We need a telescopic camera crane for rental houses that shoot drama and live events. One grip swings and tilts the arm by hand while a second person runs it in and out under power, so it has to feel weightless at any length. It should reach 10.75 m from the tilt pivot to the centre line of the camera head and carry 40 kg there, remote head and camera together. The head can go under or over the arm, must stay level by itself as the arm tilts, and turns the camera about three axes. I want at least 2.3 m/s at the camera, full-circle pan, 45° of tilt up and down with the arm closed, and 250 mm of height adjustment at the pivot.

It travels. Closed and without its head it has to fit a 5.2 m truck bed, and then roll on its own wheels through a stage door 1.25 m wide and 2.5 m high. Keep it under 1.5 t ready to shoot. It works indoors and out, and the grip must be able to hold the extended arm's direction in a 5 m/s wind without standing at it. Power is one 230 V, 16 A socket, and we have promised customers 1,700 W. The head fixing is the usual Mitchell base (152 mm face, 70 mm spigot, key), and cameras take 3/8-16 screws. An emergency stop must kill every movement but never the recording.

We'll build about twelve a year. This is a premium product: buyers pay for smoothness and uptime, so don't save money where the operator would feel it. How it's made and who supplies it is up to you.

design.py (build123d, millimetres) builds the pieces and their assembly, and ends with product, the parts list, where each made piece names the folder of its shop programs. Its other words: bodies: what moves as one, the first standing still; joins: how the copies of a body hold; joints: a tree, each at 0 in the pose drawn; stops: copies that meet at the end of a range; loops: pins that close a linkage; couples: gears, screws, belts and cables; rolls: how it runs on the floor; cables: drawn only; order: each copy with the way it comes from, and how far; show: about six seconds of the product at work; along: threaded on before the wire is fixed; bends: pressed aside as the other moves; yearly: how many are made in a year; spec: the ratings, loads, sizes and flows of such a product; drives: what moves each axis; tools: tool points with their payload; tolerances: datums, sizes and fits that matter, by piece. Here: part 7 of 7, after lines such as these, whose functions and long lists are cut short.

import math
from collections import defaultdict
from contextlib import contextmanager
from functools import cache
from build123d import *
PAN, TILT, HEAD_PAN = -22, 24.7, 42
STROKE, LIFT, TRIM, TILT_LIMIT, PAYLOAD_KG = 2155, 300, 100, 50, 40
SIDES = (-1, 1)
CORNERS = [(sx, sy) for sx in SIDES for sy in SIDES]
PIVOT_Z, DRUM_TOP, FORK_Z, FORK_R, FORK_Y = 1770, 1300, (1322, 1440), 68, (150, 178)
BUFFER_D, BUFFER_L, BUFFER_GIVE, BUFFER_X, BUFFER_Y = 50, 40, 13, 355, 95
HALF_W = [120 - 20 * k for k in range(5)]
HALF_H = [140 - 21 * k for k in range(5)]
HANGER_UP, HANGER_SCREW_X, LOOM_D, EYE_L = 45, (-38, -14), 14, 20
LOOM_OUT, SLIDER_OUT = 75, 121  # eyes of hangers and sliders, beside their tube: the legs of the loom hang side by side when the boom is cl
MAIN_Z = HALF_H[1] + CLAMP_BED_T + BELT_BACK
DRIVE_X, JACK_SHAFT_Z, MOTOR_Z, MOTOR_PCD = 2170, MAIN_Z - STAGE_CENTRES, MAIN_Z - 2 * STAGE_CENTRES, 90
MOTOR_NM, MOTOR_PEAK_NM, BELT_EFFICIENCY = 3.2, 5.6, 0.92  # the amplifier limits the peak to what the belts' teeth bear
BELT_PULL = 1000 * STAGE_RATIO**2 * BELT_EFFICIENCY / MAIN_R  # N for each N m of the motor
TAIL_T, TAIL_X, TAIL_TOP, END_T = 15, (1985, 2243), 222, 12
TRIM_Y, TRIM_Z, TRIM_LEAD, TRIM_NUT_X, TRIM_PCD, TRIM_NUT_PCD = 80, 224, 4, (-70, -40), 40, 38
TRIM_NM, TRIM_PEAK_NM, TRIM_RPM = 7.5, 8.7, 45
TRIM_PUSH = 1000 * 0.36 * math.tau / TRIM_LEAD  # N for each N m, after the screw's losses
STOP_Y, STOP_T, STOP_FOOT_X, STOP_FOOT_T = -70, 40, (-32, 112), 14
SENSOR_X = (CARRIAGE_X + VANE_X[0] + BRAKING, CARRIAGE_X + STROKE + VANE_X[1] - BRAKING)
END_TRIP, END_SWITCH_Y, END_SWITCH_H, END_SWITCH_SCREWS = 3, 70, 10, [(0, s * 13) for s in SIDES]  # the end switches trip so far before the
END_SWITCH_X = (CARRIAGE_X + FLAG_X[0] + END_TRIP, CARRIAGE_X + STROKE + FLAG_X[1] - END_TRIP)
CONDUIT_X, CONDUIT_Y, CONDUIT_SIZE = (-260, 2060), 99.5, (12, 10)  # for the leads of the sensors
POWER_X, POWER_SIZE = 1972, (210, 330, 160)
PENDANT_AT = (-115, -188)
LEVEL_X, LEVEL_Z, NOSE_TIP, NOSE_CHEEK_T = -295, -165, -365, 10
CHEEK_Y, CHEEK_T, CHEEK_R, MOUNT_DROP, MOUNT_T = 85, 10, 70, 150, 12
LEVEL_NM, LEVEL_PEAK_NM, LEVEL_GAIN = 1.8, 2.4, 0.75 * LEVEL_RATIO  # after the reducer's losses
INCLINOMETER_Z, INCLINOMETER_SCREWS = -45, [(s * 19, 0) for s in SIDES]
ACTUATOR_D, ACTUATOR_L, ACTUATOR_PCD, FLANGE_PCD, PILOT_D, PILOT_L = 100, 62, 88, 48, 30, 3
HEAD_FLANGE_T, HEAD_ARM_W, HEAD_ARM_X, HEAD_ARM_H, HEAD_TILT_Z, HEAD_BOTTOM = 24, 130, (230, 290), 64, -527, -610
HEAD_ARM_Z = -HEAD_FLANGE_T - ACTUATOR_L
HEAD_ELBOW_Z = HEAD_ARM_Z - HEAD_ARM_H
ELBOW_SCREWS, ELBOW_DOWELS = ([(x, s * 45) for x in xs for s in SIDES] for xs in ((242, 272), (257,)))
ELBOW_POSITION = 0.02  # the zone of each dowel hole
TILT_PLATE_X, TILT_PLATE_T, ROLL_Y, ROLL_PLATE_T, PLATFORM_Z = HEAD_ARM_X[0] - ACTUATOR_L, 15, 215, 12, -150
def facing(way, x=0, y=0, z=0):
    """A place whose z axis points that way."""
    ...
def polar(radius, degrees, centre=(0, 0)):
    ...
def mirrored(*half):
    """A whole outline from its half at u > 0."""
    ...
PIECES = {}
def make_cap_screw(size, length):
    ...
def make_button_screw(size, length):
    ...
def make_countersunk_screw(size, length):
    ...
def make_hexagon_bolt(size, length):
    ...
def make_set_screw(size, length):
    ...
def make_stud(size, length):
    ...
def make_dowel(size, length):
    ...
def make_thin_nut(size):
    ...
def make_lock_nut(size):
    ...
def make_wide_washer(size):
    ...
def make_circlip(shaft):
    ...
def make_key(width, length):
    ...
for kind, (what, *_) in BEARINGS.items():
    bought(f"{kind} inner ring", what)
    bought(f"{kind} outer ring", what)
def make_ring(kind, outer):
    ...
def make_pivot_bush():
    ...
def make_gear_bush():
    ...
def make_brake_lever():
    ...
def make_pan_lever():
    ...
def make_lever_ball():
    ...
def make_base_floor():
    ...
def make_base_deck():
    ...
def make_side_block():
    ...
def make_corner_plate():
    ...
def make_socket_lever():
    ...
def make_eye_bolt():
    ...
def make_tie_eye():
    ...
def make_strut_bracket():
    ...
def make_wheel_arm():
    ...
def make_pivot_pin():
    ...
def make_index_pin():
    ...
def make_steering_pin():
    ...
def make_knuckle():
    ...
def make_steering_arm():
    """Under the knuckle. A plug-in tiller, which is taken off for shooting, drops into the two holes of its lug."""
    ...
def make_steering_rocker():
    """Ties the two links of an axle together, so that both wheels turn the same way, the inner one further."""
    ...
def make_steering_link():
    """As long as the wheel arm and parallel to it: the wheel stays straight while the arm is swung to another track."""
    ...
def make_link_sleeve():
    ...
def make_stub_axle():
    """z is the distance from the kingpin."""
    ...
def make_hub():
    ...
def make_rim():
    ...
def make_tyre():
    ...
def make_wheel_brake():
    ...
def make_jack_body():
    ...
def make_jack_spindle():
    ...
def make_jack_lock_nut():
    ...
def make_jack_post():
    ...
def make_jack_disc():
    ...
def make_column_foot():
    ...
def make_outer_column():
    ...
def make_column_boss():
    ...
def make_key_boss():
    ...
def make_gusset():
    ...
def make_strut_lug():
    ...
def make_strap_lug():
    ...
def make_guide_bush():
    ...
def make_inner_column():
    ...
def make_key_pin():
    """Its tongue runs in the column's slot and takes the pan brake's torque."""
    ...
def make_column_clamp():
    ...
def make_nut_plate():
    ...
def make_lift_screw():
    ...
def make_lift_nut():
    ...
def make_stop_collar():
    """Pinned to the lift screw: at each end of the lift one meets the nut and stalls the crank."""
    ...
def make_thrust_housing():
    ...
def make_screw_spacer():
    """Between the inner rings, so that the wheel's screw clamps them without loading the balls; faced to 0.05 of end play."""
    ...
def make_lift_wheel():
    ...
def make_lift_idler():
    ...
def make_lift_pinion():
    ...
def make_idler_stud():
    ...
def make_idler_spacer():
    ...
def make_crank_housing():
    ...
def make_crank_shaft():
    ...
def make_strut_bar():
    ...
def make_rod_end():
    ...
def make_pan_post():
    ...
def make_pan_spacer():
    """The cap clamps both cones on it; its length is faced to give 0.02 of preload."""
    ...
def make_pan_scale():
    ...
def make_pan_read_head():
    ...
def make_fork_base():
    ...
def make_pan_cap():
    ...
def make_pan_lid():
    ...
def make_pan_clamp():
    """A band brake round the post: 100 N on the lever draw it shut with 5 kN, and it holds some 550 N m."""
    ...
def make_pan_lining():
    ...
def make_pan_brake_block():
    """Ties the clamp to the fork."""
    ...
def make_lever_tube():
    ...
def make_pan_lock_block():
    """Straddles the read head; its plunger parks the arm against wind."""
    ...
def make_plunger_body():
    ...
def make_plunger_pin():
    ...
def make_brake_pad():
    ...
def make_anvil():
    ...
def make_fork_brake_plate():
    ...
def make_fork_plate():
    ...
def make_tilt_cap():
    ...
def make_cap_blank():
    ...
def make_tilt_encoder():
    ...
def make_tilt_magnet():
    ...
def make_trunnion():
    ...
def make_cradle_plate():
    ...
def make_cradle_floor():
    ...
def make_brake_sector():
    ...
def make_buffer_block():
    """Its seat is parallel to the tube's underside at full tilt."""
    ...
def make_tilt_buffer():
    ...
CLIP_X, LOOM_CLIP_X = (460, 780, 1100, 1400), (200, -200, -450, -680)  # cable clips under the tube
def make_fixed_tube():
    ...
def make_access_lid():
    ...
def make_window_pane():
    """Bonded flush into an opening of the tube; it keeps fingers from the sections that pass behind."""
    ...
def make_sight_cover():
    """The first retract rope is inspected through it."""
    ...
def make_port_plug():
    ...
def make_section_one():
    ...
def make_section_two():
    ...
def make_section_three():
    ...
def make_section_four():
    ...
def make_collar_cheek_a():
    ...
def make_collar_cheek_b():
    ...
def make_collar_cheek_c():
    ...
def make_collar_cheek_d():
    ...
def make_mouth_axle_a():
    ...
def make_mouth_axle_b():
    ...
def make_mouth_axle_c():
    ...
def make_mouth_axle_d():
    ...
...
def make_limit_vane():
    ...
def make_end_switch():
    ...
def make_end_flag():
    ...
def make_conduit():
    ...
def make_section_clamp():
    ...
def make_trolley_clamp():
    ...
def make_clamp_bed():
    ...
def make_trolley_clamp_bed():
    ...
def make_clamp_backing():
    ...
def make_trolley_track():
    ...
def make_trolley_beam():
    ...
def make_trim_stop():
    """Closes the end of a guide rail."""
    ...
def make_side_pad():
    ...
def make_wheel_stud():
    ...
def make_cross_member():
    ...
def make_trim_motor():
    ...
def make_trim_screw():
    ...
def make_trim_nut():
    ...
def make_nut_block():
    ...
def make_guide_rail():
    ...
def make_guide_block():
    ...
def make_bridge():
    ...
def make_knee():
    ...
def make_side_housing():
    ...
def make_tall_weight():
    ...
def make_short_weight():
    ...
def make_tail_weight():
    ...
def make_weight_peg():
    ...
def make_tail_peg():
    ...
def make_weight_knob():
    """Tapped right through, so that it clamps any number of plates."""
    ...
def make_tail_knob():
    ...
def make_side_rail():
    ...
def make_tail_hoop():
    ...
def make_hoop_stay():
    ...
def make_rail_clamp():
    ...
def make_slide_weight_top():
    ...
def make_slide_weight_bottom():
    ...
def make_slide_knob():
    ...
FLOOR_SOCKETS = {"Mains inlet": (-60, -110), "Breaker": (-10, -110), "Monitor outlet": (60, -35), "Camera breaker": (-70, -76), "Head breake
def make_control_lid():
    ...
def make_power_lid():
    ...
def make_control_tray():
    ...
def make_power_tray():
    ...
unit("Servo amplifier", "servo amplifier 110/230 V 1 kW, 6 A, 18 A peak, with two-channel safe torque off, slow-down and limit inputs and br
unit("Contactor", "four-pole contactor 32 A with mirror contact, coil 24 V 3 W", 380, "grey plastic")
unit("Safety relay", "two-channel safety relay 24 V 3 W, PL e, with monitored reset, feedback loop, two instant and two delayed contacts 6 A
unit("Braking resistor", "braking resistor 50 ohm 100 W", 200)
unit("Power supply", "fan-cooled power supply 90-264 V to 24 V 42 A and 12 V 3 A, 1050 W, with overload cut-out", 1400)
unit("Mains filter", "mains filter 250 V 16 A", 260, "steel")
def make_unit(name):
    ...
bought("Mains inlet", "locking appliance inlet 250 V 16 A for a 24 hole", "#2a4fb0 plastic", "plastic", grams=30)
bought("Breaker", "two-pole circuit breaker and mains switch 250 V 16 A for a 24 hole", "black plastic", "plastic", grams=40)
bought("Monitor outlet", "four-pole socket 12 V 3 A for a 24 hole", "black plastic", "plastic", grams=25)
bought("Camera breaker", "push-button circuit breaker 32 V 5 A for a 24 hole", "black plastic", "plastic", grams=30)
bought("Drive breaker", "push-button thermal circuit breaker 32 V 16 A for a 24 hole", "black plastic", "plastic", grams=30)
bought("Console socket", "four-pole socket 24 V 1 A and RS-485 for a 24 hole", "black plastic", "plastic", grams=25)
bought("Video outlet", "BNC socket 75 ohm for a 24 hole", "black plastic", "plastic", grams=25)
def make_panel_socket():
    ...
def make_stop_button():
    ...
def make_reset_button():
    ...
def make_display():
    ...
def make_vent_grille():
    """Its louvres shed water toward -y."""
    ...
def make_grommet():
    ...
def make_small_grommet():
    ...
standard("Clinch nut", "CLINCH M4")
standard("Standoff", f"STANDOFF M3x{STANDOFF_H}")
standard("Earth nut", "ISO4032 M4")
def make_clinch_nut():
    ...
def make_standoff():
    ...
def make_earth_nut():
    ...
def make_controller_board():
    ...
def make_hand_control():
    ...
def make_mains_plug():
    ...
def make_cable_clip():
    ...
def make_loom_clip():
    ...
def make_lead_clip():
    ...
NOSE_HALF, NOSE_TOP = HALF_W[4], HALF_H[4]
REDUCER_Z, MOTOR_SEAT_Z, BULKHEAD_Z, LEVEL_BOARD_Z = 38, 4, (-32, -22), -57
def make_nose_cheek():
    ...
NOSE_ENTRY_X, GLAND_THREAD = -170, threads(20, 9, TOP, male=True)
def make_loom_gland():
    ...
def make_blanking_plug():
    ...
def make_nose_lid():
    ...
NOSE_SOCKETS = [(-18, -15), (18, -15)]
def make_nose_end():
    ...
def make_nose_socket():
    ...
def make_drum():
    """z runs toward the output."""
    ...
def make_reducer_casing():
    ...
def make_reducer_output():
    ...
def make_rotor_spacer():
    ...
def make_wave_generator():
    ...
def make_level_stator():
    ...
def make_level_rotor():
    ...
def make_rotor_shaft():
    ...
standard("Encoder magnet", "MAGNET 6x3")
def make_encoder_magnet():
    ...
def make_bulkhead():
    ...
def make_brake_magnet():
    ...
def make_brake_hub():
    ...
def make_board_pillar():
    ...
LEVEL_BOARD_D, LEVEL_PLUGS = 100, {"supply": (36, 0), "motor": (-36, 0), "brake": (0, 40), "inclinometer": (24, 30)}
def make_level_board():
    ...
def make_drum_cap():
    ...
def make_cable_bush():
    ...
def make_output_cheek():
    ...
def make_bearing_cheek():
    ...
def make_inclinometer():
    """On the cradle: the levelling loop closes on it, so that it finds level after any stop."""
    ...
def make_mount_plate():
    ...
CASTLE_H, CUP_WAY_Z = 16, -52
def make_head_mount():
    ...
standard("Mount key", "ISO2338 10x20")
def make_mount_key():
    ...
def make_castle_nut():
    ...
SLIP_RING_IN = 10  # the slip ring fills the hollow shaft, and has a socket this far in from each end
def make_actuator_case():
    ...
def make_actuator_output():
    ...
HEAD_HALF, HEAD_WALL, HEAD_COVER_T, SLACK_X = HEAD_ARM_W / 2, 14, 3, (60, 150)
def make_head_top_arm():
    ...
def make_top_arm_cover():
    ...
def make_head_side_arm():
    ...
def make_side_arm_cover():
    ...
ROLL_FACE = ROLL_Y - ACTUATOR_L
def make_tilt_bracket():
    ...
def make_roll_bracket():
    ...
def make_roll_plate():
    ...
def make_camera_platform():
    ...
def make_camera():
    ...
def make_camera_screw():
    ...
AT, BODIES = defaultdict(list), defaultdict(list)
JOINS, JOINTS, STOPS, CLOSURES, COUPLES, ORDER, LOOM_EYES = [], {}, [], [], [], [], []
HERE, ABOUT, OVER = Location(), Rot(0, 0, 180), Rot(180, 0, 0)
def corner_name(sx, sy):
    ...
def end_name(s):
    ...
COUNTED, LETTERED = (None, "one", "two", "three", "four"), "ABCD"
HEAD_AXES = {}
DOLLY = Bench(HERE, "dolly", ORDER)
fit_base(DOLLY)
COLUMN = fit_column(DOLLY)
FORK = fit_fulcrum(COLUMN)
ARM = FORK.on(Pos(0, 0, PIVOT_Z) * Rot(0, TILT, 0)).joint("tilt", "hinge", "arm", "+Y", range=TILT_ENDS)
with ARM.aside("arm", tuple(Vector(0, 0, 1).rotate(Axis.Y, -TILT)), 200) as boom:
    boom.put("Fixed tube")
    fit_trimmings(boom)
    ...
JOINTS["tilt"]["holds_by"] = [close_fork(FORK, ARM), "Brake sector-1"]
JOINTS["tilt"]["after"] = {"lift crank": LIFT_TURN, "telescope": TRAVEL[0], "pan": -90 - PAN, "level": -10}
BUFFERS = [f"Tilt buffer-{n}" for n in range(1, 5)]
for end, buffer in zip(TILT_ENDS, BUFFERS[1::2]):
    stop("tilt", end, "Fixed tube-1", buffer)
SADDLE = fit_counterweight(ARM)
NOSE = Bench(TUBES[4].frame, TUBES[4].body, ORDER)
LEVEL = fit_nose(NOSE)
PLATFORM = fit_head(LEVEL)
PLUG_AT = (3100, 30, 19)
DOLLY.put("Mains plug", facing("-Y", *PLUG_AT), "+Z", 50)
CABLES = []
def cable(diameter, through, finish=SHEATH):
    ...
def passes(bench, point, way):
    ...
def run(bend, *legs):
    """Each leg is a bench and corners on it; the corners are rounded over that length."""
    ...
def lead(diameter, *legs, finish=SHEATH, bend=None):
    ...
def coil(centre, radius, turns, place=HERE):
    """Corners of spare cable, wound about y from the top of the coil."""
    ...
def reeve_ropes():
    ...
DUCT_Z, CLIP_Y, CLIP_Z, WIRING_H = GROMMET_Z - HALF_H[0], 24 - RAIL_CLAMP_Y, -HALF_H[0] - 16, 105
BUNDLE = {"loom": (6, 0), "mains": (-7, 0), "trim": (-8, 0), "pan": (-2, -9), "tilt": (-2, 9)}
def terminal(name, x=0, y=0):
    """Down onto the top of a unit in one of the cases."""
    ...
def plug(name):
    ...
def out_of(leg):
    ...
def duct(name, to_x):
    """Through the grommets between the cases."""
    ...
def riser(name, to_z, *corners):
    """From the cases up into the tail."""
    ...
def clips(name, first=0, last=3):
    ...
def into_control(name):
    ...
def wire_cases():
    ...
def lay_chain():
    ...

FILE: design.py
def wire_arm():
    top, plugs_x = HALF_H[0], DRIVE_X - 55
    lead(8, out_of(terminal("Servo amplifier", 70, 0)), riser("servo", MOTOR_Z, (plugs_x, -40, MOTOR_Z)), finish="#d9741c plastic")
    lead(5, out_of(terminal("Servo amplifier", 70, -25)), riser("servo encoder", MOTOR_Z, (plugs_x, 30, MOTOR_Z)))
    lead(4, out_of(plug("extension")), riser("extension", 105, (plugs_x, -40, 105), (plugs_x, -150, 105), (DRIVE_X - 22, -150, MAIN_Z - 19)))
    for s, kind, xs, side, z in ((-1, "limit", SENSOR_X, STOP_Y - 20, top + 20), (1, "end", END_SWITCH_X, END_SWITCH_Y + 20, top + 7)):
        for end, x, y in zip(SIDES, xs, (s * (CONDUIT_Y + 2), s * (CONDUIT_Y - 2))):
            name = f"{end_name(end)} {kind}"
            out = [(x + 40, y, top + 4), (x + 40, y, top + 22), (x, y, top + 22)] if end > 0 else [(x, y, top + 4)]
            source = plug(name) if s < 0 else terminal("Servo amplifier", 70, 25 + 8 * end)
            lead(3, out_of(source), riser(name, 80, (2095, y, 110), (2095, y, top + 4), *out, (x, side, z)))
    lay_chain()

    hand = (TAIL_X[1], PENDANT_AT[0], PENDANT_AT[1] - 100)
    spare = coil((2375, 0, -270), 95, 3, Rot(0, -40, 0) * Rot(0, 0, 55))
    lead(4, out_of(plug("hand control")), (*duct("hand control", 2120), (2140, -20, -330), *spare, (2290, -40, -400), (*hand[:2], -420), hand), finish="grey plastic", bend=60)

    for name, x, start in (("pan", 77, [(0, 130, FORK_Z[0] - 12), (0, 164, FORK_Z[0] - 12), (77, 164, FORK_Z[0] - 12)]),
                           ("tilt", 72, [(0, FORK_Y[1] + 26, PIVOT_Z), (0, FORK_Y[1] + 50, PIVOT_Z), (72, FORK_Y[1] + 30, PIVOT_Z - 110)])):
        drop = 6 * (name == "tilt")  # both cross to the arm in a loop beside the tilt axis
        across = [(215, 150, 25 - drop), (260, 126, -45 - drop), (406 - drop, 124, -146), (406 - drop, CLIP_Y + BUNDLE[name][0], -146)]
        along = [*clips(name, 0, 2), (1230, -110, -168), *coil((1280, -125, -222), 58, 2, ABOUT), (1340, -90, -165), *clips(name, 3)] if name == "pan" else clips(name)
        lead(4, (FORK, *start, (x, 164 + 3 * drop, PIVOT_Z - 40)), (ARM, *across, *along, *into_control(name)), plug(name))

    # The mains lead lies loose up to its first clip: lift, pan and tilt draw their slack from the floor
    floor = [(x, y, 4.5) for x, y in ((3060, 150), (2814, 600), (2600, 1171), (2680, 1640), (2184, 1830), (1492, 1770), (817, 1514), (200, 900), (60, 150), (430, 75))]
    inlet = POWER_X + FLOOR_SOCKETS["Mains inlet"][0], FLOOR_SOCKETS["Mains inlet"][1]
    cable(9, run(250, (DOLLY, PLUG_AT, (PLUG_AT[0], 80, PLUG_AT[2]), *floor[:-1], (300, 75, 4.5)))[:-1]
          + run(70, (DOLLY, (300, 75, 4.5), floor[-1], (410, 75, 390), (150, 55, 420), (135, 50, 800), (135, 50, 1260)),
                (ARM, (450, -40, -290), (415, -85, CLIP_Z), *clips("mains")[1:], (1470, CLIP_Y - 7, CLIP_Z), (1470, -100, -380), (inlet[0], inlet[1], -430), (*inlet, -HALF_H[0] - POWER_SIZE[2] - 5))))


# The loom tows the sliders: it is pinched in every eye but that of the last collar. At full reach 1.4 m of it spans each 1.14 m between eyes, and 4.85 m the last 4.55 m.
# Each loop: where its rear and its front leg turn, from their eyes along the arm, and below the arm's axis
LOOPS = [(-150, 225, 225, 350), (-180, 275, 310, 350), (-150, 275, 180, 375), (-80, 275, 370, 365), (-55, 350, 65, 475), (-265, 180, 265, 245), (-200, 100, 600, 175)]


def hang_loom():
    first, (y, z), straight, bend = LOOM_EYES[0], BUNDLE["loom"], EYE_L / 2 + 2, 3 * LOOM_D
    tight = -HALF_H[0] - LOOM_D / 2 - 2  # close under the tube, where the fork passes at full tilt
    between = BUFFER_D - BUFFER_Y - 10  # inside the tilt buffers
    half = [(BUFFER_X + 40, between, tight), (BUFFER_X - 40, between, tight), (235, CLIP_Y, tight), (175, CLIP_Y, tight), (130, CLIP_Y, -169)]
    ahead = [(440, CLIP_Y + y, CLIP_Z + z), *mirrored(*half), (-435, CLIP_Y, tight), (LOOM_CLIP_X[-1] - 35, CLIP_Y, tight),
             (-770, -55, -200), (-900, -55, -200), (-1080, -HALF_W[0] - LOOM_OUT, -170)]
    through = run(40, out_of(terminal("Second contactor", -30, -10)), (ARM, *into_control("loom")[::-1], clips("loom")[1], *ahead), (first, (110, 0, 0), (30, 0, 0)))
    for rear, front, (x0, drop0, x1, drop1) in zip(LOOM_EYES, LOOM_EYES[1:], LOOPS):
        z0, z1 = (-(ARM.frame.inverse() * eye.frame).position.Z - drop for eye, drop in ((rear, drop0), (front, drop1)))
        through += [passes(rear, (-straight, 0, 0), "-X"), passes(rear, (-straight - bend, 0, -bend), (-0.2, 0, -1)), passes(rear, (x0, 0, z0), (x0 / 400 - 0.2, 0, -1)),
                    passes(front, (x1, 0, z1), (-x1 / 400 - 0.5, 0, 1)), passes(front, (straight + bend, 0, -bend), (-0.2, 0, 1)), passes(front, (straight, 0, 0), "-X")]
    entry, parting = -NOSE_HALF - LOOM_OUT, (-270, 0, NOSE_SOCKETS[0][1])
    cable(LOOM_D, through + run(45, (LOOM_EYES[-1], (-straight, 0, 0)), (NOSE, (NOSE_ENTRY_X + 45, entry - 18, 2), (NOSE_ENTRY_X, entry - 12, 0), (NOSE_ENTRY_X, 5, 0), parting)))
    for diameter, (y, z) in zip((6, 10), NOSE_SOCKETS):
        lead(diameter, (NOSE, parting, (-315, y, z), (NOSE_TIP + 14, y, z)))


def wire_head():
    (near, z), (far, _), tip = *NOSE_SOCKETS, NOSE_TIP - 36
    drum, mount = NOSE.on(facing("+Y", LEVEL_X, 0, LEVEL_Z)), LEVEL.on(Pos(0, 0, -MOUNT_DROP))
    on_board = {name: (x, -y, LEVEL_BOARD_Z - 9) for name, (x, y) in LEVEL_PLUGS.items()}
    lead(6, (NOSE, (tip, near, z), (tip - 40, near, z), (tip - 30, -130, -110)), (drum, (0, 0, -140), (0, 0, -72), (28, 0, -72), on_board["supply"]))
    below = -CHEEK_Y - CHEEK_T - 8, INCLINOMETER_Z + 14
    lead(3, (LEVEL, (0, *below), (0, below[0], -20), (0, -135, -18)), (drum, (0, -5, -118), (0, -5, -72), (12, -18, -72), on_board["inclinometer"]))
    lead(4, (drum, on_board["motor"], (-44, 0, -73), (-58, 0, -73), (-58, 0, -44), (-37, 0, -44), (-37, 0, MOTOR_SEAT_Z - 20)))
    lead(3, (drum, on_board["brake"], (0, -46, -73), (0, -58, -73), (0, -58, -41), (0, -32.5, -41)))
    lead(10, (NOSE, (tip, far, z), (tip - 75, far, z)), (mount, (*polar(235, 186), 110), (*polar(190, 196), CUP_WAY_Z), (*polar(120, 200), CUP_WAY_Z), (*polar(ACTUATOR_D / 2, 200), CUP_WAY_Z)), bend=60)
    arm, inside, x = mount.on(Rot(0, 0, HEAD_PAN), "head arm"), HEAD_ARM_Z - 34, 260
    lead(8, (arm, (0, 0, HEAD_ARM_Z + SLIP_RING_IN), (0, 0, inside), (SLACK_X[0], 0, inside), (SLACK_X[0], 0, -245), (SLACK_X[1], 0, -245), (SLACK_X[1], 0, inside), (x, 0, inside),
             (x, 0, HEAD_TILT_Z), (HEAD_ARM_X[0] - SLIP_RING_IN, 0, HEAD_TILT_Z)), bend=28)
    lead(8, (PLATFORM.on(body="head bracket"), (TILT_PLATE_X + SLIP_RING_IN, 0, 0), (115, 0, 0), (115, ROLL_Y + 50, 0), (0, ROLL_Y + 50, 0), (0, ROLL_Y - SLIP_RING_IN, 0)), bend=28)
    lead(8, (PLATFORM, (0, ROLL_FACE + SLIP_RING_IN, 0), (0, 130, 0)))


reeve_ropes()
wire_cases()
wire_arm()
hang_loom()
wire_head()


# ---------------------------------------------------------------- Tolerances
# Their dowel holes are drilled and reamed through both while they are screwed together, before coating; each set is then numbered
REAMED_TOGETHER = [
    *[[f"Collar cheek {LETTERED[k]}", f"Section {COUNTED[k]}" if k else "Fixed tube"] for k in range(4)],
    *[[plate, "Fixed tube"] for plate in ("Motor plate", "Tail plate")],
    *[[plate, "Fork base"] for plate in ("Fork brake plate", "Fork plate")],
]


def elbow_positions(up):
    """These dowel holes are blind in both arms, which are drilled through the two faces of one bushed jig."""
    holes = [[x, y, HEAD_ELBOW_Z + 4 * up] for x, y in ELBOW_DOWELS]
    return {"datums": [[HEAD_ARM_X[0] + 4, HEAD_HALF - 8, HEAD_ELBOW_Z], *holes], "features": [{"at": at, "size": "H7", "position": ELBOW_POSITION} for at in holes]}


if __name__ == "__main__":
    assembly = Compound(children=[
        *[at * make_ring("Wheel", outer=False) for at in AT["Wheel inner ring"]],  # Wheel inner ring
        *[at * make_ring("Wheel", outer=True) for at in AT["Wheel outer ring"]],  # Wheel outer ring
        *[at * make_ring("Thrust", outer=False) for at in AT["Thrust inner ring"]],  # Thrust inner ring
        *[at * make_ring("Thrust", outer=True) for at in AT["Thrust outer ring"]],  # Thrust outer ring
        *[at * make_ring("Pan", outer=False) for at in AT["Pan inner ring"]],  # Pan inner ring
        *[at * make_ring("Pan", outer=True) for at in AT["Pan outer ring"]],  # Pan outer ring
        *[at * make_ring("Roller", outer=False) for at in AT["Roller inner ring"]],  # Roller inner ring
        *[at * make_ring("Roller", outer=True) for at in AT["Roller outer ring"]],  # Roller outer ring
        *[at * make_ring("Load", outer=False) for at in AT["Load inner ring"]],  # Load inner ring
        *[at * make_ring("Load", outer=True) for at in AT["Load outer ring"]],  # Load outer ring
        *[at * make_ring("Pivot", outer=False) for at in AT["Pivot inner ring"]],  # Pivot inner ring
        *[at * make_ring("Pivot", outer=True) for at in AT["Pivot outer ring"]],  # Pivot outer ring
        *[at * make_ring("Tilt", outer=False) for at in AT["Tilt inner ring"]],  # Tilt inner ring
        *[at * make_ring("Tilt", outer=True) for at in AT["Tilt outer ring"]],  # Tilt outer ring
        *[at * make_ring("Sheave", outer=False) for at in AT["Sheave inner ring"]],  # Sheave inner ring
        *[at * make_ring("Sheave", outer=True) for at in AT["Sheave outer ring"]],  # Sheave outer ring
        *[at * make_ring("Shaft", outer=False) for at in AT["Shaft inner ring"]],  # Shaft inner ring
        *[at * make_ring("Shaft", outer=True) for at in AT["Shaft outer ring"]],  # Shaft outer ring
        *[at * make_ring("Rotor", outer=False) for at in AT["Rotor inner ring"]],  # Rotor inner ring
        *[at * make_ring("Rotor", outer=True) for at in AT["Rotor outer ring"]],  # Rotor outer ring
        *[at * make_ring("Cheek", outer=False) for at in AT["Cheek inner ring"]],  # Cheek inner ring
        *[at * make_ring("Cheek", outer=True) for at in AT["Cheek outer ring"]],  # Cheek outer ring
        *[at * make_pivot_bush() for at in AT["Pivot bush"]],  # Pivot bush
        *[at * make_gear_bush() for at in AT["Gear bush"]],  # Gear bush
        *[at * make_brake_lever() for at in AT["Brake lever"]],  # Brake lever
        *[at * make_pan_lever() for at in AT["Pan lever"]],  # Pan lever
        *[at * make_lever_ball() for at in AT["Lever ball"]],  # Lever ball
        *[at * make_base_floor() for at in AT["Base floor"]],  # Base floor
        *[at * make_base_deck() for at in AT["Base deck"]],  # Base deck
        *[at * make_side_block() for at in AT["Side block"]],  # Side block
        *[at * make_corner_plate() for at in AT["Corner plate"]],  # Corner plate
        *[at * make_socket_lever() for at in AT["Socket lever"]],  # Socket lever
        *[at * make_eye_bolt() for at in AT["Eye bolt"]],  # Eye bolt
        *[at * make_tie_eye() for at in AT["Tie eye"]],  # Tie eye
        *[at * make_strut_bracket() for at in AT["Strut bracket"]],  # Strut bracket
        *[at * make_wheel_arm() for at in AT["Wheel arm"]],  # Wheel arm
        *[at * make_pivot_pin() for at in AT["Pivot pin"]],  # Pivot pin
        *[at * make_index_pin() for at in AT["Index pin"]],  # Index pin
        *[at * make_steering_pin() for at in AT["Steering pin"]],  # Steering pin
        *[at * make_knuckle() for at in AT["Knuckle"]],  # Knuckle
        *[at * make_steering_arm() for at in AT["Steering arm"]],  # Steering arm
        *[at * make_steering_rocker() for at in AT["Steering rocker"]],  # Steering rocker
        *[at * make_steering_link() for at in AT["Steering link"]],  # Steering link
        *[at * make_link_sleeve() for at in AT["Link sleeve"]],  # Link sleeve
        *[at * make_stub_axle() for at in AT["Stub axle"]],  # Stub axle
        *[at * make_hub() for at in AT["Hub"]],  # Hub
        *[at * make_rim() for at in AT["Rim"]],  # Rim
        *[at * make_tyre() for at in AT["Tyre"]],  # Tyre
        *[at * make_wheel_brake() for at in AT["Wheel brake"]],  # Wheel brake
        *[at * make_jack_body() for at in AT["Jack body"]],  # Jack body
        *[at * make_jack_spindle() for at in AT["Jack spindle"]],  # Jack spindle
        *[at * make_jack_lock_nut() for at in AT["Jack lock nut"]],  # Jack lock nut
        *[at * make_jack_post() for at in AT["Jack post"]],  # Jack post
        *[at * make_jack_disc() for at in AT["Jack disc"]],  # Jack disc
        *[at * make_column_foot() for at in AT["Column foot"]],  # Column foot
        *[at * make_outer_column() for at in AT["Outer column"]],  # Outer column
        *[at * make_column_boss() for at in AT["Column boss"]],  # Column boss
        *[at * make_key_boss() for at in AT["Key boss"]],  # Key boss
        *[at * make_gusset() for at in AT["Gusset"]],  # Gusset
        *[at * make_strut_lug() for at in AT["Strut lug"]],  # Strut lug
        *[at * make_strap_lug() for at in AT["Strap lug"]],  # Strap lug
        *[at * make_guide_bush() for at in AT["Guide bush"]],  # Guide bush
        *[at * make_inner_column() for at in AT["Inner column"]],  # Inner column
        *[at * make_key_pin() for at in AT["Key pin"]],  # Key pin
        *[at * make_column_clamp() for at in AT["Column clamp"]],  # Column clamp
        *[at * make_nut_plate() for at in AT["Nut plate"]],  # Nut plate
        *[at * make_lift_screw() for at in AT["Lift screw"]],  # Lift screw
        *[at * make_lift_nut() for at in AT["Lift nut"]],  # Lift nut
        *[at * make_stop_collar() for at in AT["Stop collar"]],  # Stop collar
        *[at * make_thrust_housing() for at in AT["Thrust housing"]],  # Thrust housing
        *[at * make_screw_spacer() for at in AT["Screw spacer"]],  # Screw spacer
        *[at * make_lift_wheel() for at in AT["Lift wheel"]],  # Lift wheel
        *[at * make_lift_idler() for at in AT["Lift idler"]],  # Lift idler
        *[at * make_lift_pinion() for at in AT["Lift pinion"]],  # Lift pinion
        *[at * make_idler_stud() for at in AT["Idler stud"]],  # Idler stud
        *[at * make_idler_spacer() for at in AT["Idler spacer"]],  # Idler spacer
        *[at * make_crank_housing() for at in AT["Crank housing"]],  # Crank housing
        *[at * make_crank_shaft() for at in AT["Crank shaft"]],  # Crank shaft
        *[at * make_strut_bar() for at in AT["Strut bar"]],  # Strut bar
        *[at * make_rod_end() for at in AT["Rod end"]],  # Rod end
        *[at * make_pan_post() for at in AT["Pan post"]],  # Pan post
        *[at * make_pan_spacer() for at in AT["Pan spacer"]],  # Pan spacer
        *[at * make_pan_scale() for at in AT["Pan scale"]],  # Pan scale
        *[at * make_pan_read_head() for at in AT["Pan read head"]],  # Pan read head
        *[at * make_fork_base() for at in AT["Fork base"]],  # Fork base
        *[at * make_pan_cap() for at in AT["Pan cap"]],  # Pan cap
        *[at * make_pan_lid() for at in AT["Pan lid"]],  # Pan lid
        *[at * make_pan_clamp() for at in AT["Pan clamp"]],  # Pan clamp
        *[at * make_pan_lining() for at in AT["Pan lining"]],  # Pan lining
        *[at * make_pan_brake_block() for at in AT["Pan brake block"]],  # Pan brake block
        *[at * make_lever_tube() for at in AT["Lever tube"]],  # Lever tube
        *[at * make_pan_lock_block() for at in AT["Pan lock block"]],  # Pan lock block
        *[at * make_plunger_body() for at in AT["Plunger body"]],  # Plunger body
        *[at * make_plunger_pin() for at in AT["Plunger pin"]],  # Plunger pin
        *[at * make_brake_pad() for at in AT["Brake pad"]],  # Brake pad
        *[at * make_anvil() for at in AT["Anvil"]],  # Anvil
        *[at * make_fork_brake_plate() for at in AT["Fork brake plate"]],  # Fork brake plate
        *[at * make_fork_plate() for at in AT["Fork plate"]],  # Fork plate
        *[at * make_tilt_cap() for at in AT["Tilt cap"]],  # Tilt cap
        *[at * make_cap_blank() for at in AT["Cap blank"]],  # Cap blank
        *[at * make_tilt_encoder() for at in AT["Tilt encoder"]],  # Tilt encoder
        *[at * make_tilt_magnet() for at in AT["Tilt magnet"]],  # Tilt magnet
        *[at * make_trunnion() for at in AT["Trunnion"]],  # Trunnion
        *[at * make_cradle_plate() for at in AT["Cradle plate"]],  # Cradle plate
        *[at * make_cradle_floor() for at in AT["Cradle floor"]],  # Cradle floor
        *[at * make_brake_sector() for at in AT["Brake sector"]],  # Brake sector
        *[at * make_buffer_block() for at in AT["Buffer block"]],  # Buffer block
        *[at * make_tilt_buffer() for at in AT["Tilt buffer"]],  # Tilt buffer
        *[at * make_fixed_tube() for at in AT["Fixed tube"]],  # Fixed tube
        *[at * make_access_lid() for at in AT["Access lid"]],  # Access lid
        *[at * make_window_pane() for at in AT["Window pane"]],  # Window pane
        *[at * make_sight_cover() for at in AT["Sight cover"]],  # Sight cover
        *[at * make_port_plug() for at in AT["Port plug"]],  # Port plug
        *[at * make_section_one() for at in AT["Section one"]],  # Section one
        *[at * make_section_two() for at in AT["Section two"]],  # Section two
        *[at * make_section_three() for at in AT["Section three"]],  # Section three
        *[at * make_section_four() for at in AT["Section four"]],  # Section four
        *[at * make_collar_cheek_a() for at in AT["Collar cheek A"]],  # Collar cheek A
        *[at * make_collar_cheek_b() for at in AT["Collar cheek B"]],  # Collar cheek B
        *[at * make_collar_cheek_c() for at in AT["Collar cheek C"]],  # Collar cheek C
        *[at * make_collar_cheek_d() for at in AT["Collar cheek D"]],  # Collar cheek D
        *[at * make_mouth_axle_a() for at in AT["Mouth axle A"]],  # Mouth axle A
        *[at * make_mouth_axle_b() for at in AT["Mouth axle B"]],  # Mouth axle B
        *[at * make_mouth_axle_c() for at in AT["Mouth axle C"]],  # Mouth axle C
        *[at * make_mouth_axle_d() for at in AT["Mouth axle D"]],  # Mouth axle D
        *[at * make_load_axle_a() for at in AT["Load axle A"]],  # Load axle A
        *[at * make_load_axle_b() for at in AT["Load axle B"]],  # Load axle B
        *[at * make_load_axle_c() for at in AT["Load axle C"]],  # Load axle C
        *[at * make_load_axle_d() for at in AT["Load axle D"]],  # Load axle D

        *[at * make_axle_sleeve() for at in AT["Axle sleeve"]],  # Axle sleeve
        *[at * make_rear_cheek_one() for at in AT["Rear cheek one"]],  # Rear cheek one
        *[at * make_rear_cheek_two() for at in AT["Rear cheek two"]],  # Rear cheek two
        *[at * make_rear_cheek_three() for at in AT["Rear cheek three"]],  # Rear cheek three
        *[at * make_rear_cheek_four() for at in AT["Rear cheek four"]],  # Rear cheek four
        *[at * make_rear_deck_one() for at in AT["Rear deck one"]],  # Rear deck one
        *[at * make_rear_deck_two() for at in AT["Rear deck two"]],  # Rear deck two
        *[at * make_rear_deck_three() for at in AT["Rear deck three"]],  # Rear deck three
        *[at * make_rear_deck_four() for at in AT["Rear deck four"]],  # Rear deck four
        *[at * make_rear_axle_one() for at in AT["Rear axle one"]],  # Rear axle one
        *[at * make_rear_axle_two() for at in AT["Rear axle two"]],  # Rear axle two
        *[at * make_rear_axle_three() for at in AT["Rear axle three"]],  # Rear axle three
        *[at * make_rear_axle_four() for at in AT["Rear axle four"]],  # Rear axle four
        *[at * make_top_axle_one() for at in AT["Top axle one"]],  # Top axle one
        *[at * make_top_axle_two() for at in AT["Top axle two"]],  # Top axle two
        *[at * make_top_axle_three() for at in AT["Top axle three"]],  # Top axle three
        *[at * make_top_axle_four() for at in AT["Top axle four"]],  # Top axle four
        *[at * make_small_roller() for at in AT["Small roller"]],  # Small roller
        *[at * make_middle_roller() for at in AT["Middle roller"]],  # Middle roller
        *[at * make_large_roller() for at in AT["Large roller"]],  # Large roller
        *[at * make_roller_stud() for at in AT["Roller stud"]],  # Roller stud
        *[at * make_side_roller() for at in AT["Side roller"]],  # Side roller
        *[at * make_roller_hub() for at in AT["Roller hub"]],  # Roller hub
        *[at * make_hook_stud() for at in AT["Hook stud"]],  # Hook stud
        *[at * make_hook_roller() for at in AT["Hook roller"]],  # Hook roller
        *[at * make_running_strip() for at in AT["Running strip"]],  # Running strip
        *[at * make_sheave_bracket() for at in AT["Sheave bracket"]],  # Sheave bracket
        *[at * make_sheave() for at in AT["Sheave"]],  # Sheave
        *[at * make_small_sheave() for at in AT["Small sheave"]],  # Small sheave
        *[at * make_sheave_pin() for at in AT["Sheave pin"]],  # Sheave pin
        *[at * make_rope_keeper() for at in AT["Rope keeper"]],  # Rope keeper
        *[at * make_rope_adjuster() for at in AT["Rope adjuster"]],  # Rope adjuster
        *[at * make_rope_stop() for at in AT["Rope stop"]],  # Rope stop
        *[at * make_rope_ferrule() for at in AT["Rope ferrule"]],  # Rope ferrule
        *[at * make_loom_hanger() for at in AT["Loom hanger"]],  # Loom hanger
        *[at * make_loom_slider() for at in AT["Loom slider"]],  # Loom slider
        *[at * make_slider_stud() for at in AT["Slider stud"]],  # Slider stud
        *[at * make_slider_roller() for at in AT["Slider roller"]],  # Slider roller
        *[at * make_reach_scale() for at in AT["Reach scale"]],  # Reach scale
        *[at * make_tie_block() for at in AT["Tie block"]],  # Tie block
        *[at * make_chain_trough() for at in AT["Chain trough"]],  # Chain trough
        *[at * make_chain_end() for at in AT["Chain end"]],  # Chain end
        *[at * make_chain_arm() for at in AT["Chain arm"]],  # Chain arm
        *[at * make_small_pulley() for at in AT["Small pulley"]],  # Small pulley
        *[at * make_large_pulley() for at in AT["Large pulley"]],  # Large pulley
        *[at * make_wide_small_pulley() for at in AT["Wide small pulley"]],  # Wide small pulley
        *[at * make_wide_large_pulley() for at in AT["Wide large pulley"]],  # Wide large pulley
        *[at * make_drive_pulley() for at in AT["Drive pulley"]],  # Drive pulley
        *[at * make_idler_pulley() for at in AT["Idler pulley"]],  # Idler pulley
        *[at * make_idler_sleeve() for at in AT["Idler sleeve"]],  # Idler sleeve
        *[at * make_main_belt() for at in AT["Main belt"]],  # Main belt
        *[at * make_stage_belt() for at in AT["Stage belt"]],  # Stage belt
        *[at * make_wide_stage_belt() for at in AT["Wide stage belt"]],  # Wide stage belt
        *[at * make_tensioner_stud(-1) for at in AT["Tensioner stud"]],  # Tensioner stud
        *[at * make_tensioner_roller(-1) for at in AT["Tensioner roller"]],  # Tensioner roller
        *[at * make_tensioner_stud(1) for at in AT["Wide tensioner stud"]],  # Wide tensioner stud
        *[at * make_tensioner_roller(1) for at in AT["Wide tensioner roller"]],  # Wide tensioner roller
        *[at * make_output_shaft() for at in AT["Output shaft"]],  # Output shaft
        *[at * make_countershaft() for at in AT["Countershaft"]],  # Countershaft
        *[at * make_servo_case() for at in AT["Servo case"]],  # Servo case
        *[at * make_servo_rotor() for at in AT["Servo rotor"]],  # Servo rotor
        *[at * make_extension_encoder() for at in AT["Extension encoder"]],  # Extension encoder
        *[at * make_encoder_hub() for at in AT["Encoder hub"]],  # Encoder hub
        *[at * make_motor_plate() for at in AT["Motor plate"]],  # Motor plate
        *[at * make_tail_plate() for at in AT["Tail plate"]],  # Tail plate
        *[at * make_end_plate() for at in AT["End plate"]],  # End plate
        *[at * make_tail_roof() for at in AT["Tail roof"]],  # Tail roof
        *[at * make_tail_floor() for at in AT["Tail floor"]],  # Tail floor
        *[at * make_nip_guard() for at in AT["Nip guard"]],  # Nip guard
        *[at * make_belt_cover() for at in AT["Belt cover"]],  # Belt cover
        *[at * make_deep_belt_cover() for at in AT["Deep belt cover"]],  # Deep belt cover
        *[at * make_cover_plug() for at in AT["Cover plug"]],  # Cover plug
        *[at * make_idler_box() for at in AT["Idler box"]],  # Idler box
        *[at * make_tension_plate() for at in AT["Tension plate"]],  # Tension plate
        *[at * make_buffer_plate() for at in AT["Buffer plate"]],  # Buffer plate
        *[at * make_idler_axle() for at in AT["Idler axle"]],  # Idler axle
        *[at * make_shock_absorber() for at in AT["Shock absorber"]],  # Shock absorber
        *[at * make_stop_block() for at in AT["Stop block"]],  # Stop block
        *[at * make_catch_plate() for at in AT["Catch plate"]],  # Catch plate
        *[at * make_limit_sensor() for at in AT["Limit sensor"]],  # Limit sensor
        *[at * make_limit_vane() for at in AT["Limit vane"]],  # Limit vane
        *[at * make_end_switch() for at in AT["End switch"]],  # End switch
        *[at * make_end_flag() for at in AT["End flag"]],  # End flag
        *[at * make_conduit() for at in AT["Conduit"]],  # Conduit
        *[at * make_section_clamp() for at in AT["Section clamp"]],  # Section clamp
        *[at * make_trolley_clamp() for at in AT["Trolley clamp"]],  # Trolley clamp
        *[at * make_clamp_bed() for at in AT["Clamp bed"]],  # Clamp bed
        *[at * make_trolley_clamp_bed() for at in AT["Trolley clamp bed"]],  # Trolley clamp bed
        *[at * make_clamp_backing() for at in AT["Clamp backing"]],  # Clamp backing
        *[at * make_trolley_track() for at in AT["Trolley track"]],  # Trolley track
        *[at * make_trolley_beam() for at in AT["Trolley beam"]],  # Trolley beam
        *[at * make_trim_stop() for at in AT["Trim stop"]],  # Trim stop
        *[at * make_side_pad() for at in AT["Side pad"]],  # Side pad
        *[at * make_wheel_stud() for at in AT["Wheel stud"]],  # Wheel stud
        *[at * make_cross_member() for at in AT["Cross member"]],  # Cross member
        *[at * make_trim_motor() for at in AT["Trim motor"]],  # Trim motor
        *[at * make_trim_screw() for at in AT["Trim screw"]],  # Trim screw
        *[at * make_trim_nut() for at in AT["Trim nut"]],  # Trim nut
        *[at * make_nut_block() for at in AT["Nut block"]],  # Nut block
        *[at * make_guide_rail() for at in AT["Guide rail"]],  # Guide rail
        *[at * make_guide_block() for at in AT["Guide block"]],  # Guide block
        *[at * make_bridge() for at in AT["Bridge"]],  # Bridge
        *[at * make_knee() for at in AT["Knee"]],  # Knee
        *[at * make_side_housing() for at in AT["Side housing"]],  # Side housing
        *[at * make_tall_weight() for at in AT["Tall weight"]],  # Tall weight
        *[at * make_short_weight() for at in AT["Short weight"]],  # Short weight
        *[at * make_tail_weight() for at in AT["Tail weight"]],  # Tail weight
        *[at * make_weight_peg() for at in AT["Weight peg"]],  # Weight peg
        *[at * make_tail_peg() for at in AT["Tail peg"]],  # Tail peg
        *[at * make_weight_knob() for at in AT["Weight knob"]],  # Weight knob
        *[at * make_tail_knob() for at in AT["Tail knob"]],  # Tail knob
        *[at * make_side_rail() for at in AT["Side rail"]],  # Side rail
        *[at * make_tail_hoop() for at in AT["Tail hoop"]],  # Tail hoop
        *[at * make_hoop_stay() for at in AT["Hoop stay"]],  # Hoop stay
        *[at * make_rail_clamp() for at in AT["Rail clamp"]],  # Rail clamp
        *[at * make_slide_weight_top() for at in AT["Slide weight top"]],  # Slide weight top
        *[at * make_slide_weight_bottom() for at in AT["Slide weight bottom"]],  # Slide weight bottom
        *[at * make_slide_knob() for at in AT["Slide knob"]],  # Slide knob
        *[at * make_control_lid() for at in AT["Control lid"]],  # Control lid
        *[at * make_power_lid() for at in AT["Power lid"]],  # Power lid
        *[at * make_control_tray() for at in AT["Control tray"]],  # Control tray
        *[at * make_power_tray() for at in AT["Power tray"]],  # Power tray
        *[at * make_unit("Servo amplifier") for at in AT["Servo amplifier"]],  # Servo amplifier
        *[at * make_unit("Contactor") for at in AT["Contactor"]],  # Contactor
        *[at * make_unit("Safety relay") for at in AT["Safety relay"]],  # Safety relay
        *[at * make_unit("Braking resistor") for at in AT["Braking resistor"]],  # Braking resistor
        *[at * make_unit("Power supply") for at in AT["Power supply"]],  # Power supply
        *[at * make_unit("Mains filter") for at in AT["Mains filter"]],  # Mains filter
        *[at * make_panel_socket() for at in AT["Mains inlet"]],  # Mains inlet
        *[at * make_panel_socket() for at in AT["Breaker"]],  # Breaker
        *[at * make_panel_socket() for at in AT["Monitor outlet"]],  # Monitor outlet
        *[at * make_panel_socket() for at in AT["Camera breaker"]],  # Camera breaker
        *[at * make_panel_socket() for at in AT["Drive breaker"]],  # Drive breaker
        *[at * make_panel_socket() for at in AT["Console socket"]],  # Console socket
        *[at * make_panel_socket() for at in AT["Video outlet"]],  # Video outlet
        *[at * make_stop_button() for at in AT["Stop button"]],  # Stop button
        *[at * make_reset_button() for at in AT["Reset button"]],  # Reset button
        *[at * make_display() for at in AT["Display"]],  # Display
        *[at * make_vent_grille() for at in AT["Vent grille"]],  # Vent grille
        *[at * make_grommet() for at in AT["Grommet"]],  # Grommet
        *[at * make_small_grommet() for at in AT["Small grommet"]],  # Small grommet
        *[at * make_clinch_nut() for at in AT["Clinch nut"]],  # Clinch nut
        *[at * make_standoff() for at in AT["Standoff"]],  # Standoff
        *[at * make_earth_nut() for at in AT["Earth nut"]],  # Earth nut
        *[at * make_controller_board() for at in AT["Controller board"]],  # Controller board
        *[at * make_hand_control() for at in AT["Hand control"]],  # Hand control
        *[at * make_mains_plug() for at in AT["Mains plug"]],  # Mains plug
        *[at * make_cable_clip() for at in AT["Cable clip"]],  # Cable clip
        *[at * make_loom_clip() for at in AT["Loom clip"]],  # Loom clip
        *[at * make_lead_clip() for at in AT["Lead clip"]],  # Lead clip
        *[at * make_nose_cheek() for at in AT["Nose cheek"]],  # Nose cheek
        *[at * make_loom_gland() for at in AT["Loom gland"]],  # Loom gland
        *[at * make_blanking_plug() for at in AT["Blanking plug"]],  # Blanking plug
        *[at * make_nose_lid() for at in AT["Nose lid"]],  # Nose lid
        *[at * make_nose_end() for at in AT["Nose end"]],  # Nose end
        *[at * make_nose_socket() for at in AT["Nose socket"]],  # Nose socket
        *[at * make_drum() for at in AT["Drum"]],  # Drum
        *[at * make_reducer_casing() for at in AT["Reducer casing"]],  # Reducer casing
        *[at * make_reducer_output() for at in AT["Reducer output"]],  # Reducer output
        *[at * make_rotor_spacer() for at in AT["Rotor spacer"]],  # Rotor spacer
        *[at * make_wave_generator() for at in AT["Wave generator"]],  # Wave generator
        *[at * make_level_stator() for at in AT["Level stator"]],  # Level stator
        *[at * make_level_rotor() for at in AT["Level rotor"]],  # Level rotor
        *[at * make_rotor_shaft() for at in AT["Rotor shaft"]],  # Rotor shaft
        *[at * make_encoder_magnet() for at in AT["Encoder magnet"]],  # Encoder magnet
        *[at * make_bulkhead() for at in AT["Bulkhead"]],  # Bulkhead
        *[at * make_brake_magnet() for at in AT["Brake magnet"]],  # Brake magnet
        *[at * make_brake_hub() for at in AT["Brake hub"]],  # Brake hub
        *[at * make_board_pillar() for at in AT["Board pillar"]],  # Board pillar
        *[at * make_level_board() for at in AT["Level board"]],  # Level board
        *[at * make_drum_cap() for at in AT["Drum cap"]],  # Drum cap
        *[at * make_cable_bush() for at in AT["Cable bush"]],  # Cable bush
        *[at * make_output_cheek() for at in AT["Output cheek"]],  # Output cheek
        *[at * make_bearing_cheek() for at in AT["Bearing cheek"]],  # Bearing cheek
        *[at * make_inclinometer() for at in AT["Inclinometer"]],  # Inclinometer
        *[at * make_mount_plate() for at in AT["Mount plate"]],  # Mount plate
        *[at * make_head_mount() for at in AT["Head mount"]],  # Head mount
        *[at * make_mount_key() for at in AT["Mount key"]],  # Mount key
        *[at * make_castle_nut() for at in AT["Castle nut"]],  # Castle nut
        *[at * make_actuator_case() for at in AT["Actuator case"]],  # Actuator case
        *[at * make_actuator_output() for at in AT["Actuator output"]],  # Actuator output
        *[at * make_head_top_arm() for at in AT["Head top arm"]],  # Head top arm
        *[at * make_top_arm_cover() for at in AT["Top arm cover"]],  # Top arm cover
        *[at * make_head_side_arm() for at in AT["Head side arm"]],  # Head side arm
        *[at * make_side_arm_cover() for at in AT["Side arm cover"]],  # Side arm cover
        *[at * make_tilt_bracket() for at in AT["Tilt bracket"]],  # Tilt bracket
        *[at * make_roll_bracket() for at in AT["Roll bracket"]],  # Roll bracket
        *[at * make_roll_plate() for at in AT["Roll plate"]],  # Roll plate
        *[at * make_camera_platform() for at in AT["Camera platform"]],  # Camera platform
        *[at * make_camera() for at in AT["Camera"]],  # Camera
        *[at * make_camera_screw() for at in AT["Camera screw"]],  # Camera screw
        *[at * make_cap_screw(10, 20) for at in AT["Cap screw M10x20"]],  # Cap screw M10x20
        *[at * make_cap_screw(12, 40) for at in AT["Cap screw M12x40"]],  # Cap screw M12x40
        *[at * make_countersunk_screw(6, 35) for at in AT["Countersunk screw M6x35"]],  # Countersunk screw M6x35
        *[at * make_key(6, 40) for at in AT["Key 6x40"]],  # Key 6x40
        *[at * make_cap_screw(8, 20) for at in AT["Cap screw M8x20"]],  # Cap screw M8x20
        *[at * make_wide_washer(8) for at in AT["Wide washer M8"]],  # Wide washer M8
        *[at * make_wide_washer(10) for at in AT["Wide washer M10"]],  # Wide washer M10
        *[at * make_cap_screw(10, 30) for at in AT["Cap screw M10x30"]],  # Cap screw M10x30
        *[at * make_circlip(35) for at in AT["Circlip 35"]],  # Circlip 35
        *[at * make_hexagon_bolt(12, 25) for at in AT["Hexagon bolt M12x25"]],  # Hexagon bolt M12x25
        *[at * make_dowel(12, 60) for at in AT["Dowel 12x60"]],  # Dowel 12x60
        *[at * make_set_screw(8, 12) for at in AT["Set screw M8x12"]],  # Set screw M8x12
        *[at * make_countersunk_screw(6, 25) for at in AT["Countersunk screw M6x25"]],  # Countersunk screw M6x25
        *[at * make_hexagon_bolt(12, 55) for at in AT["Hexagon bolt M12x55"]],  # Hexagon bolt M12x55
        *[at * make_wide_washer(12) for at in AT["Wide washer M12"]],  # Wide washer M12
        *[at * make_cap_screw(8, 30) for at in AT["Cap screw M8x30"]],  # Cap screw M8x30
        *[at * make_countersunk_screw(5, 16) for at in AT["Countersunk screw M5x16"]],  # Countersunk screw M5x16
        *[at * make_countersunk_screw(8, 25) for at in AT["Countersunk screw M8x25"]],  # Countersunk screw M8x25
        *[at * make_key(8, 28) for at in AT["Key 8x28"]],  # Key 8x28
        *[at * make_cap_screw(6, 20) for at in AT["Cap screw M6x20"]],  # Cap screw M6x20
        *[at * make_stud(16, 60) for at in AT["Stud M16x60"]],  # Stud M16x60
        *[at * make_thin_nut(16) for at in AT["Thin nut M16"]],  # Thin nut M16
        *[at * make_cap_screw(16, 50) for at in AT["Cap screw M16x50"]],  # Cap screw M16x50
        *[at * make_cap_screw(4, 30) for at in AT["Cap screw M4x30"]],  # Cap screw M4x30
        *[at * make_button_screw(4, 8) for at in AT["Button screw M4x8"]],  # Button screw M4x8
        *[at * make_cap_screw(10, 80) for at in AT["Cap screw M10x80"]],  # Cap screw M10x80
        *[at * make_stud(12, 220) for at in AT["Stud M12x220"]],  # Stud M12x220
        *[at * make_cap_screw(10, 40) for at in AT["Cap screw M10x40"]],  # Cap screw M10x40
        *[at * make_cap_screw(8, 50) for at in AT["Cap screw M8x50"]],  # Cap screw M8x50
        *[at * make_button_screw(5, 8) for at in AT["Button screw M5x8"]],  # Button screw M5x8
        *[at * make_set_screw(4, 5) for at in AT["Set screw M4x5"]],  # Set screw M4x5
        *[at * make_button_screw(4, 6) for at in AT["Button screw M4x6"]],  # Button screw M4x6
        *[at * make_countersunk_screw(8, 20) for at in AT["Countersunk screw M8x20"]],  # Countersunk screw M8x20
        *[at * make_circlip(25) for at in AT["Circlip 25"]],  # Circlip 25
        *[at * make_button_screw(8, 12) for at in AT["Button screw M8x12"]],  # Button screw M8x12
        *[at * make_button_screw(5, 20) for at in AT["Button screw M5x20"]],  # Button screw M5x20
        *[at * make_set_screw(6, 16) for at in AT["Set screw M6x16"]],  # Set screw M6x16
        *[at * make_circlip(17) for at in AT["Circlip 17"]],  # Circlip 17
        *[at * make_thin_nut(8) for at in AT["Thin nut M8"]],  # Thin nut M8
        *[at * make_countersunk_screw(6, 16) for at in AT["Countersunk screw M6x16"]],  # Countersunk screw M6x16
        *[at * make_dowel(6, 16) for at in AT["Dowel 6x16"]],  # Dowel 6x16
        *[at * make_button_screw(10, 20) for at in AT["Button screw M10x20"]],  # Button screw M10x20
        *[at * make_button_screw(8, 16) for at in AT["Button screw M8x16"]],  # Button screw M8x16
        *[at * make_countersunk_screw(6, 20) for at in AT["Countersunk screw M6x20"]],  # Countersunk screw M6x20
        *[at * make_button_screw(4, 25) for at in AT["Button screw M4x25"]],  # Button screw M4x25
        *[at * make_lock_nut(4) for at in AT["Lock nut M4"]],  # Lock nut M4
        *[at * make_cap_screw(5, 20) for at in AT["Cap screw M5x20"]],  # Cap screw M5x20
        *[at * make_dowel(8, 20) for at in AT["Dowel 8x20"]],  # Dowel 8x20
        *[at * make_cap_screw(8, 35) for at in AT["Cap screw M8x35"]],  # Cap screw M8x35
        *[at * make_lock_nut(8) for at in AT["Lock nut M8"]],  # Lock nut M8
        *[at * make_key(8, 63) for at in AT["Key 8x63"]],  # Key 8x63
        *[at * make_key(5, 20) for at in AT["Key 5x20"]],  # Key 5x20
        *[at * make_cap_screw(6, 16) for at in AT["Cap screw M6x16"]],  # Cap screw M6x16
        *[at * make_wide_washer(6) for at in AT["Wide washer M6"]],  # Wide washer M6
        *[at * make_key(6, 20) for at in AT["Key 6x20"]],  # Key 6x20
        *[at * make_key(5, 40) for at in AT["Key 5x40"]],  # Key 5x40
        *[at * make_cap_screw(10, 25) for at in AT["Cap screw M10x25"]],  # Cap screw M10x25
        *[at * make_cap_screw(5, 40) for at in AT["Cap screw M5x40"]],  # Cap screw M5x40
        *[at * make_cap_screw(8, 100) for at in AT["Cap screw M8x100"]],  # Cap screw M8x100
        *[at * make_button_screw(4, 10) for at in AT["Button screw M4x10"]],  # Button screw M4x10
        *[at * make_cap_screw(8, 25) for at in AT["Cap screw M8x25"]],  # Cap screw M8x25
        *[at * make_cap_screw(5, 12) for at in AT["Cap screw M5x12"]],  # Cap screw M5x12
        *[at * make_button_screw(4, 16) for at in AT["Button screw M4x16"]],  # Button screw M4x16
        *[at * make_stud(16, 160) for at in AT["Stud M16x160"]],  # Stud M16x160
        *[at * make_cap_screw(4, 20) for at in AT["Cap screw M4x20"]],  # Cap screw M4x20
        *[at * make_cap_screw(6, 55) for at in AT["Cap screw M6x55"]],  # Cap screw M6x55
        *[at * make_cap_screw(6, 60) for at in AT["Cap screw M6x60"]],  # Cap screw M6x60
        *[at * make_cap_screw(6, 25) for at in AT["Cap screw M6x25"]],  # Cap screw M6x25
        *[at * make_button_screw(6, 8) for at in AT["Button screw M6x8"]],  # Button screw M6x8
        *[at * make_cap_screw(3, 6) for at in AT["Cap screw M3x6"]],  # Cap screw M3x6
        *[at * make_dowel(10, 40) for at in AT["Dowel 10x40"]],  # Dowel 10x40
        *[at * make_thin_nut(12) for at in AT["Thin nut M12"]],  # Thin nut M12
        *[at * make_cap_screw(6, 35) for at in AT["Cap screw M6x35"]],  # Cap screw M6x35
        *[at * make_cap_screw(4, 25) for at in AT["Cap screw M4x25"]],  # Cap screw M4x25
        *[at * make_stud(24, 220) for at in AT["Stud M24x220"]],  # Stud M24x220
        *[at * make_cap_screw(5, 16) for at in AT["Cap screw M5x16"]],  # Cap screw M5x16
        *[at * make_key(5, 14) for at in AT["Key 5x14"]],  # Key 5x14
        *[at * make_circlip(14) for at in AT["Circlip 14"]],  # Circlip 14
        *[at * make_countersunk_screw(4, 12) for at in AT["Countersunk screw M4x12"]],  # Countersunk screw M4x12
        *[at * make_cap_screw(5, 25) for at in AT["Cap screw M5x25"]],  # Cap screw M5x25
    ])

product = {
    "name": "Telescopic camera crane",
    "yearly": 12,

    "pieces": PIECES,
    "bodies": dict(BODIES),
    "joins": JOINS,
    "joints": list(JOINTS.values()),
    "stops": STOPS,
    "loops": CLOSURES,
    "couples": COUPLES,
    "tolerances": {"together": REAMED_TOGETHER, "Head top arm": elbow_positions(1), "Head side arm": elbow_positions(-1)},
    "bends": [[buffer, "Fixed tube-1"] for buffer in BUFFERS],
    "drives": [
        {"joint": "telescope", "by": ["Servo case-1", "Servo rotor-1"], "rated": round(MOTOR_NM * BELT_PULL), "peak": round(MOTOR_PEAK_NM * BELT_PULL), "speed": 650, "brake": True},
        {"joint": "trim", "by": ["Trim motor-1", "Trim screw-1"], "rated": round(TRIM_NM * TRIM_PUSH), "peak": round(TRIM_PEAK_NM * TRIM_PUSH), "speed": TRIM_RPM * TRIM_LEAD / 60,
         "brake": True},
        {"joint": "level", "by": ["Level stator-1", "Level rotor-1"], "rated": round(LEVEL_NM * LEVEL_GAIN), "peak": round(LEVEL_PEAK_NM * LEVEL_GAIN), "speed": 26, "brake": True},
        *[{"joint": name, "by": parts, "rated": 30, "peak": 45, "speed": 120, "brake": True} for name, parts in HEAD_AXES.items()],
    ],
    "tools": [{"on": "Mount plate-1", "at": LEVEL.point(0, 0, -MOUNT_DROP), "payload_kg": PAYLOAD_KG}],
    "rolls": {"along": [1, 0, 0], "wheels": [[f"{corner_name(*corner)} wheel", f"Tyre-{n + 1}"] for n, corner in enumerate(CORNERS)]},
    # Mains, 110 or 230 V 16 A: plug with 30 mA residual-current breaker, floor lead, inlet, two-pole breaker, filter; earth to the stud
    #   on the power tray, and from there to the stud on the control tray and to a screw through each lid into the tube.
    #   From the filter to the power supply, and through two poles of each of the two contactors, in series, to the servo amplifier (6 A, 18 A peak).
    #   Telescope servo and its 24 V brake: amplifier, orange cable. Its encoder: amplifier, own cable. Braking resistor: amplifier.
    # 24 V 42 A, power supply; all its loads draw 26 A, and 35 A at their peaks. Three branches, the first two through a pole of each contactor:
    #   Head breaker, 16 A, thermal: 6 mm2 in the loom, far nose socket (30 A), slip rings; three actuators, 4 A each and 6 A peak. The loom drops 1.4 V at the 18 A peak.
    #   Level breaker, 16 A: 2.5 mm2 in the loom, near nose socket, level board (fuse 10 A). Levelling motor, 6 A and 8 A peak: three half
    #   bridges with current sensing; its brake: switch on that board; its encoder sits on the board, the cradle's inclinometer has a plug.
    #   Ahead of the contactors this branch feeds the controller board (fuse 5 A), and from there the safety relay.
    #   Camera breaker, 5 A, never switched by a stop: a pair of 1.5 mm2 in the loom, far nose socket, slip rings; camera, 3.75 A.
    #   Emergency stop: the stop button and the hand control each have one contact in each of the safety relay's two channels, which it
    #   watches for cross shorts. Its instant contacts tell the controller and the amplifier to brake (0.6 s); 0.8 s later its delayed ones
    #   open both safe-torque-off inputs, both contactors and the trim bridge, and the spring brakes close. It closes again only on the reset
    #   button, whose loop runs through the mirror contacts of both contactors.
    #   Trim gearmotor, 2.5 A, with its limit switches in its own leads, and its potentiometer: controller board, lead in the energy chain.
    #   Limit sensors, 250 before each end: in copper across the board to the amplifier's slow-down inputs, which ramp a move toward that end
    #   down to 40 mm/s whatever the controller commands. End switches, 3 before each end: straight to the amplifier's limit inputs, which
    #   stop that direction in 1 mm. The leads of all four lie in the conduits.
    #   Display, amplifier and the console socket, for the head operator's joystick or handwheels: RS-485. Hand control: analogue input.
    # 12 V 3 A, power supply: monitor outlet.
    # 5 V 1 A, converter on the controller board: pan, tilt and extension encoders, each on its own SSI lead.
    "cables": CABLES,
    "order": ORDER,
    "show": [
        {"move": {"telescope": -1200, "tilt": -15, "level": 15, "head tilt": 20}, "seconds": 2},
        {"move": {"telescope": 600, "tilt": -8, "level": 8, "pan": 35, "head pan": -70, "head tilt": -20, "trim": 6}, "seconds": 3},
        {"move": {"telescope": 0, "tilt": 0, "level": 0, "pan": 0, "head pan": 0, "head tilt": 0, "head roll": 20, "trim": 0, "roll": 300}, "seconds": 2.5},
    ],
    "spec": {"grams": 1065000, "volts": 230, "watts": 1700},
}
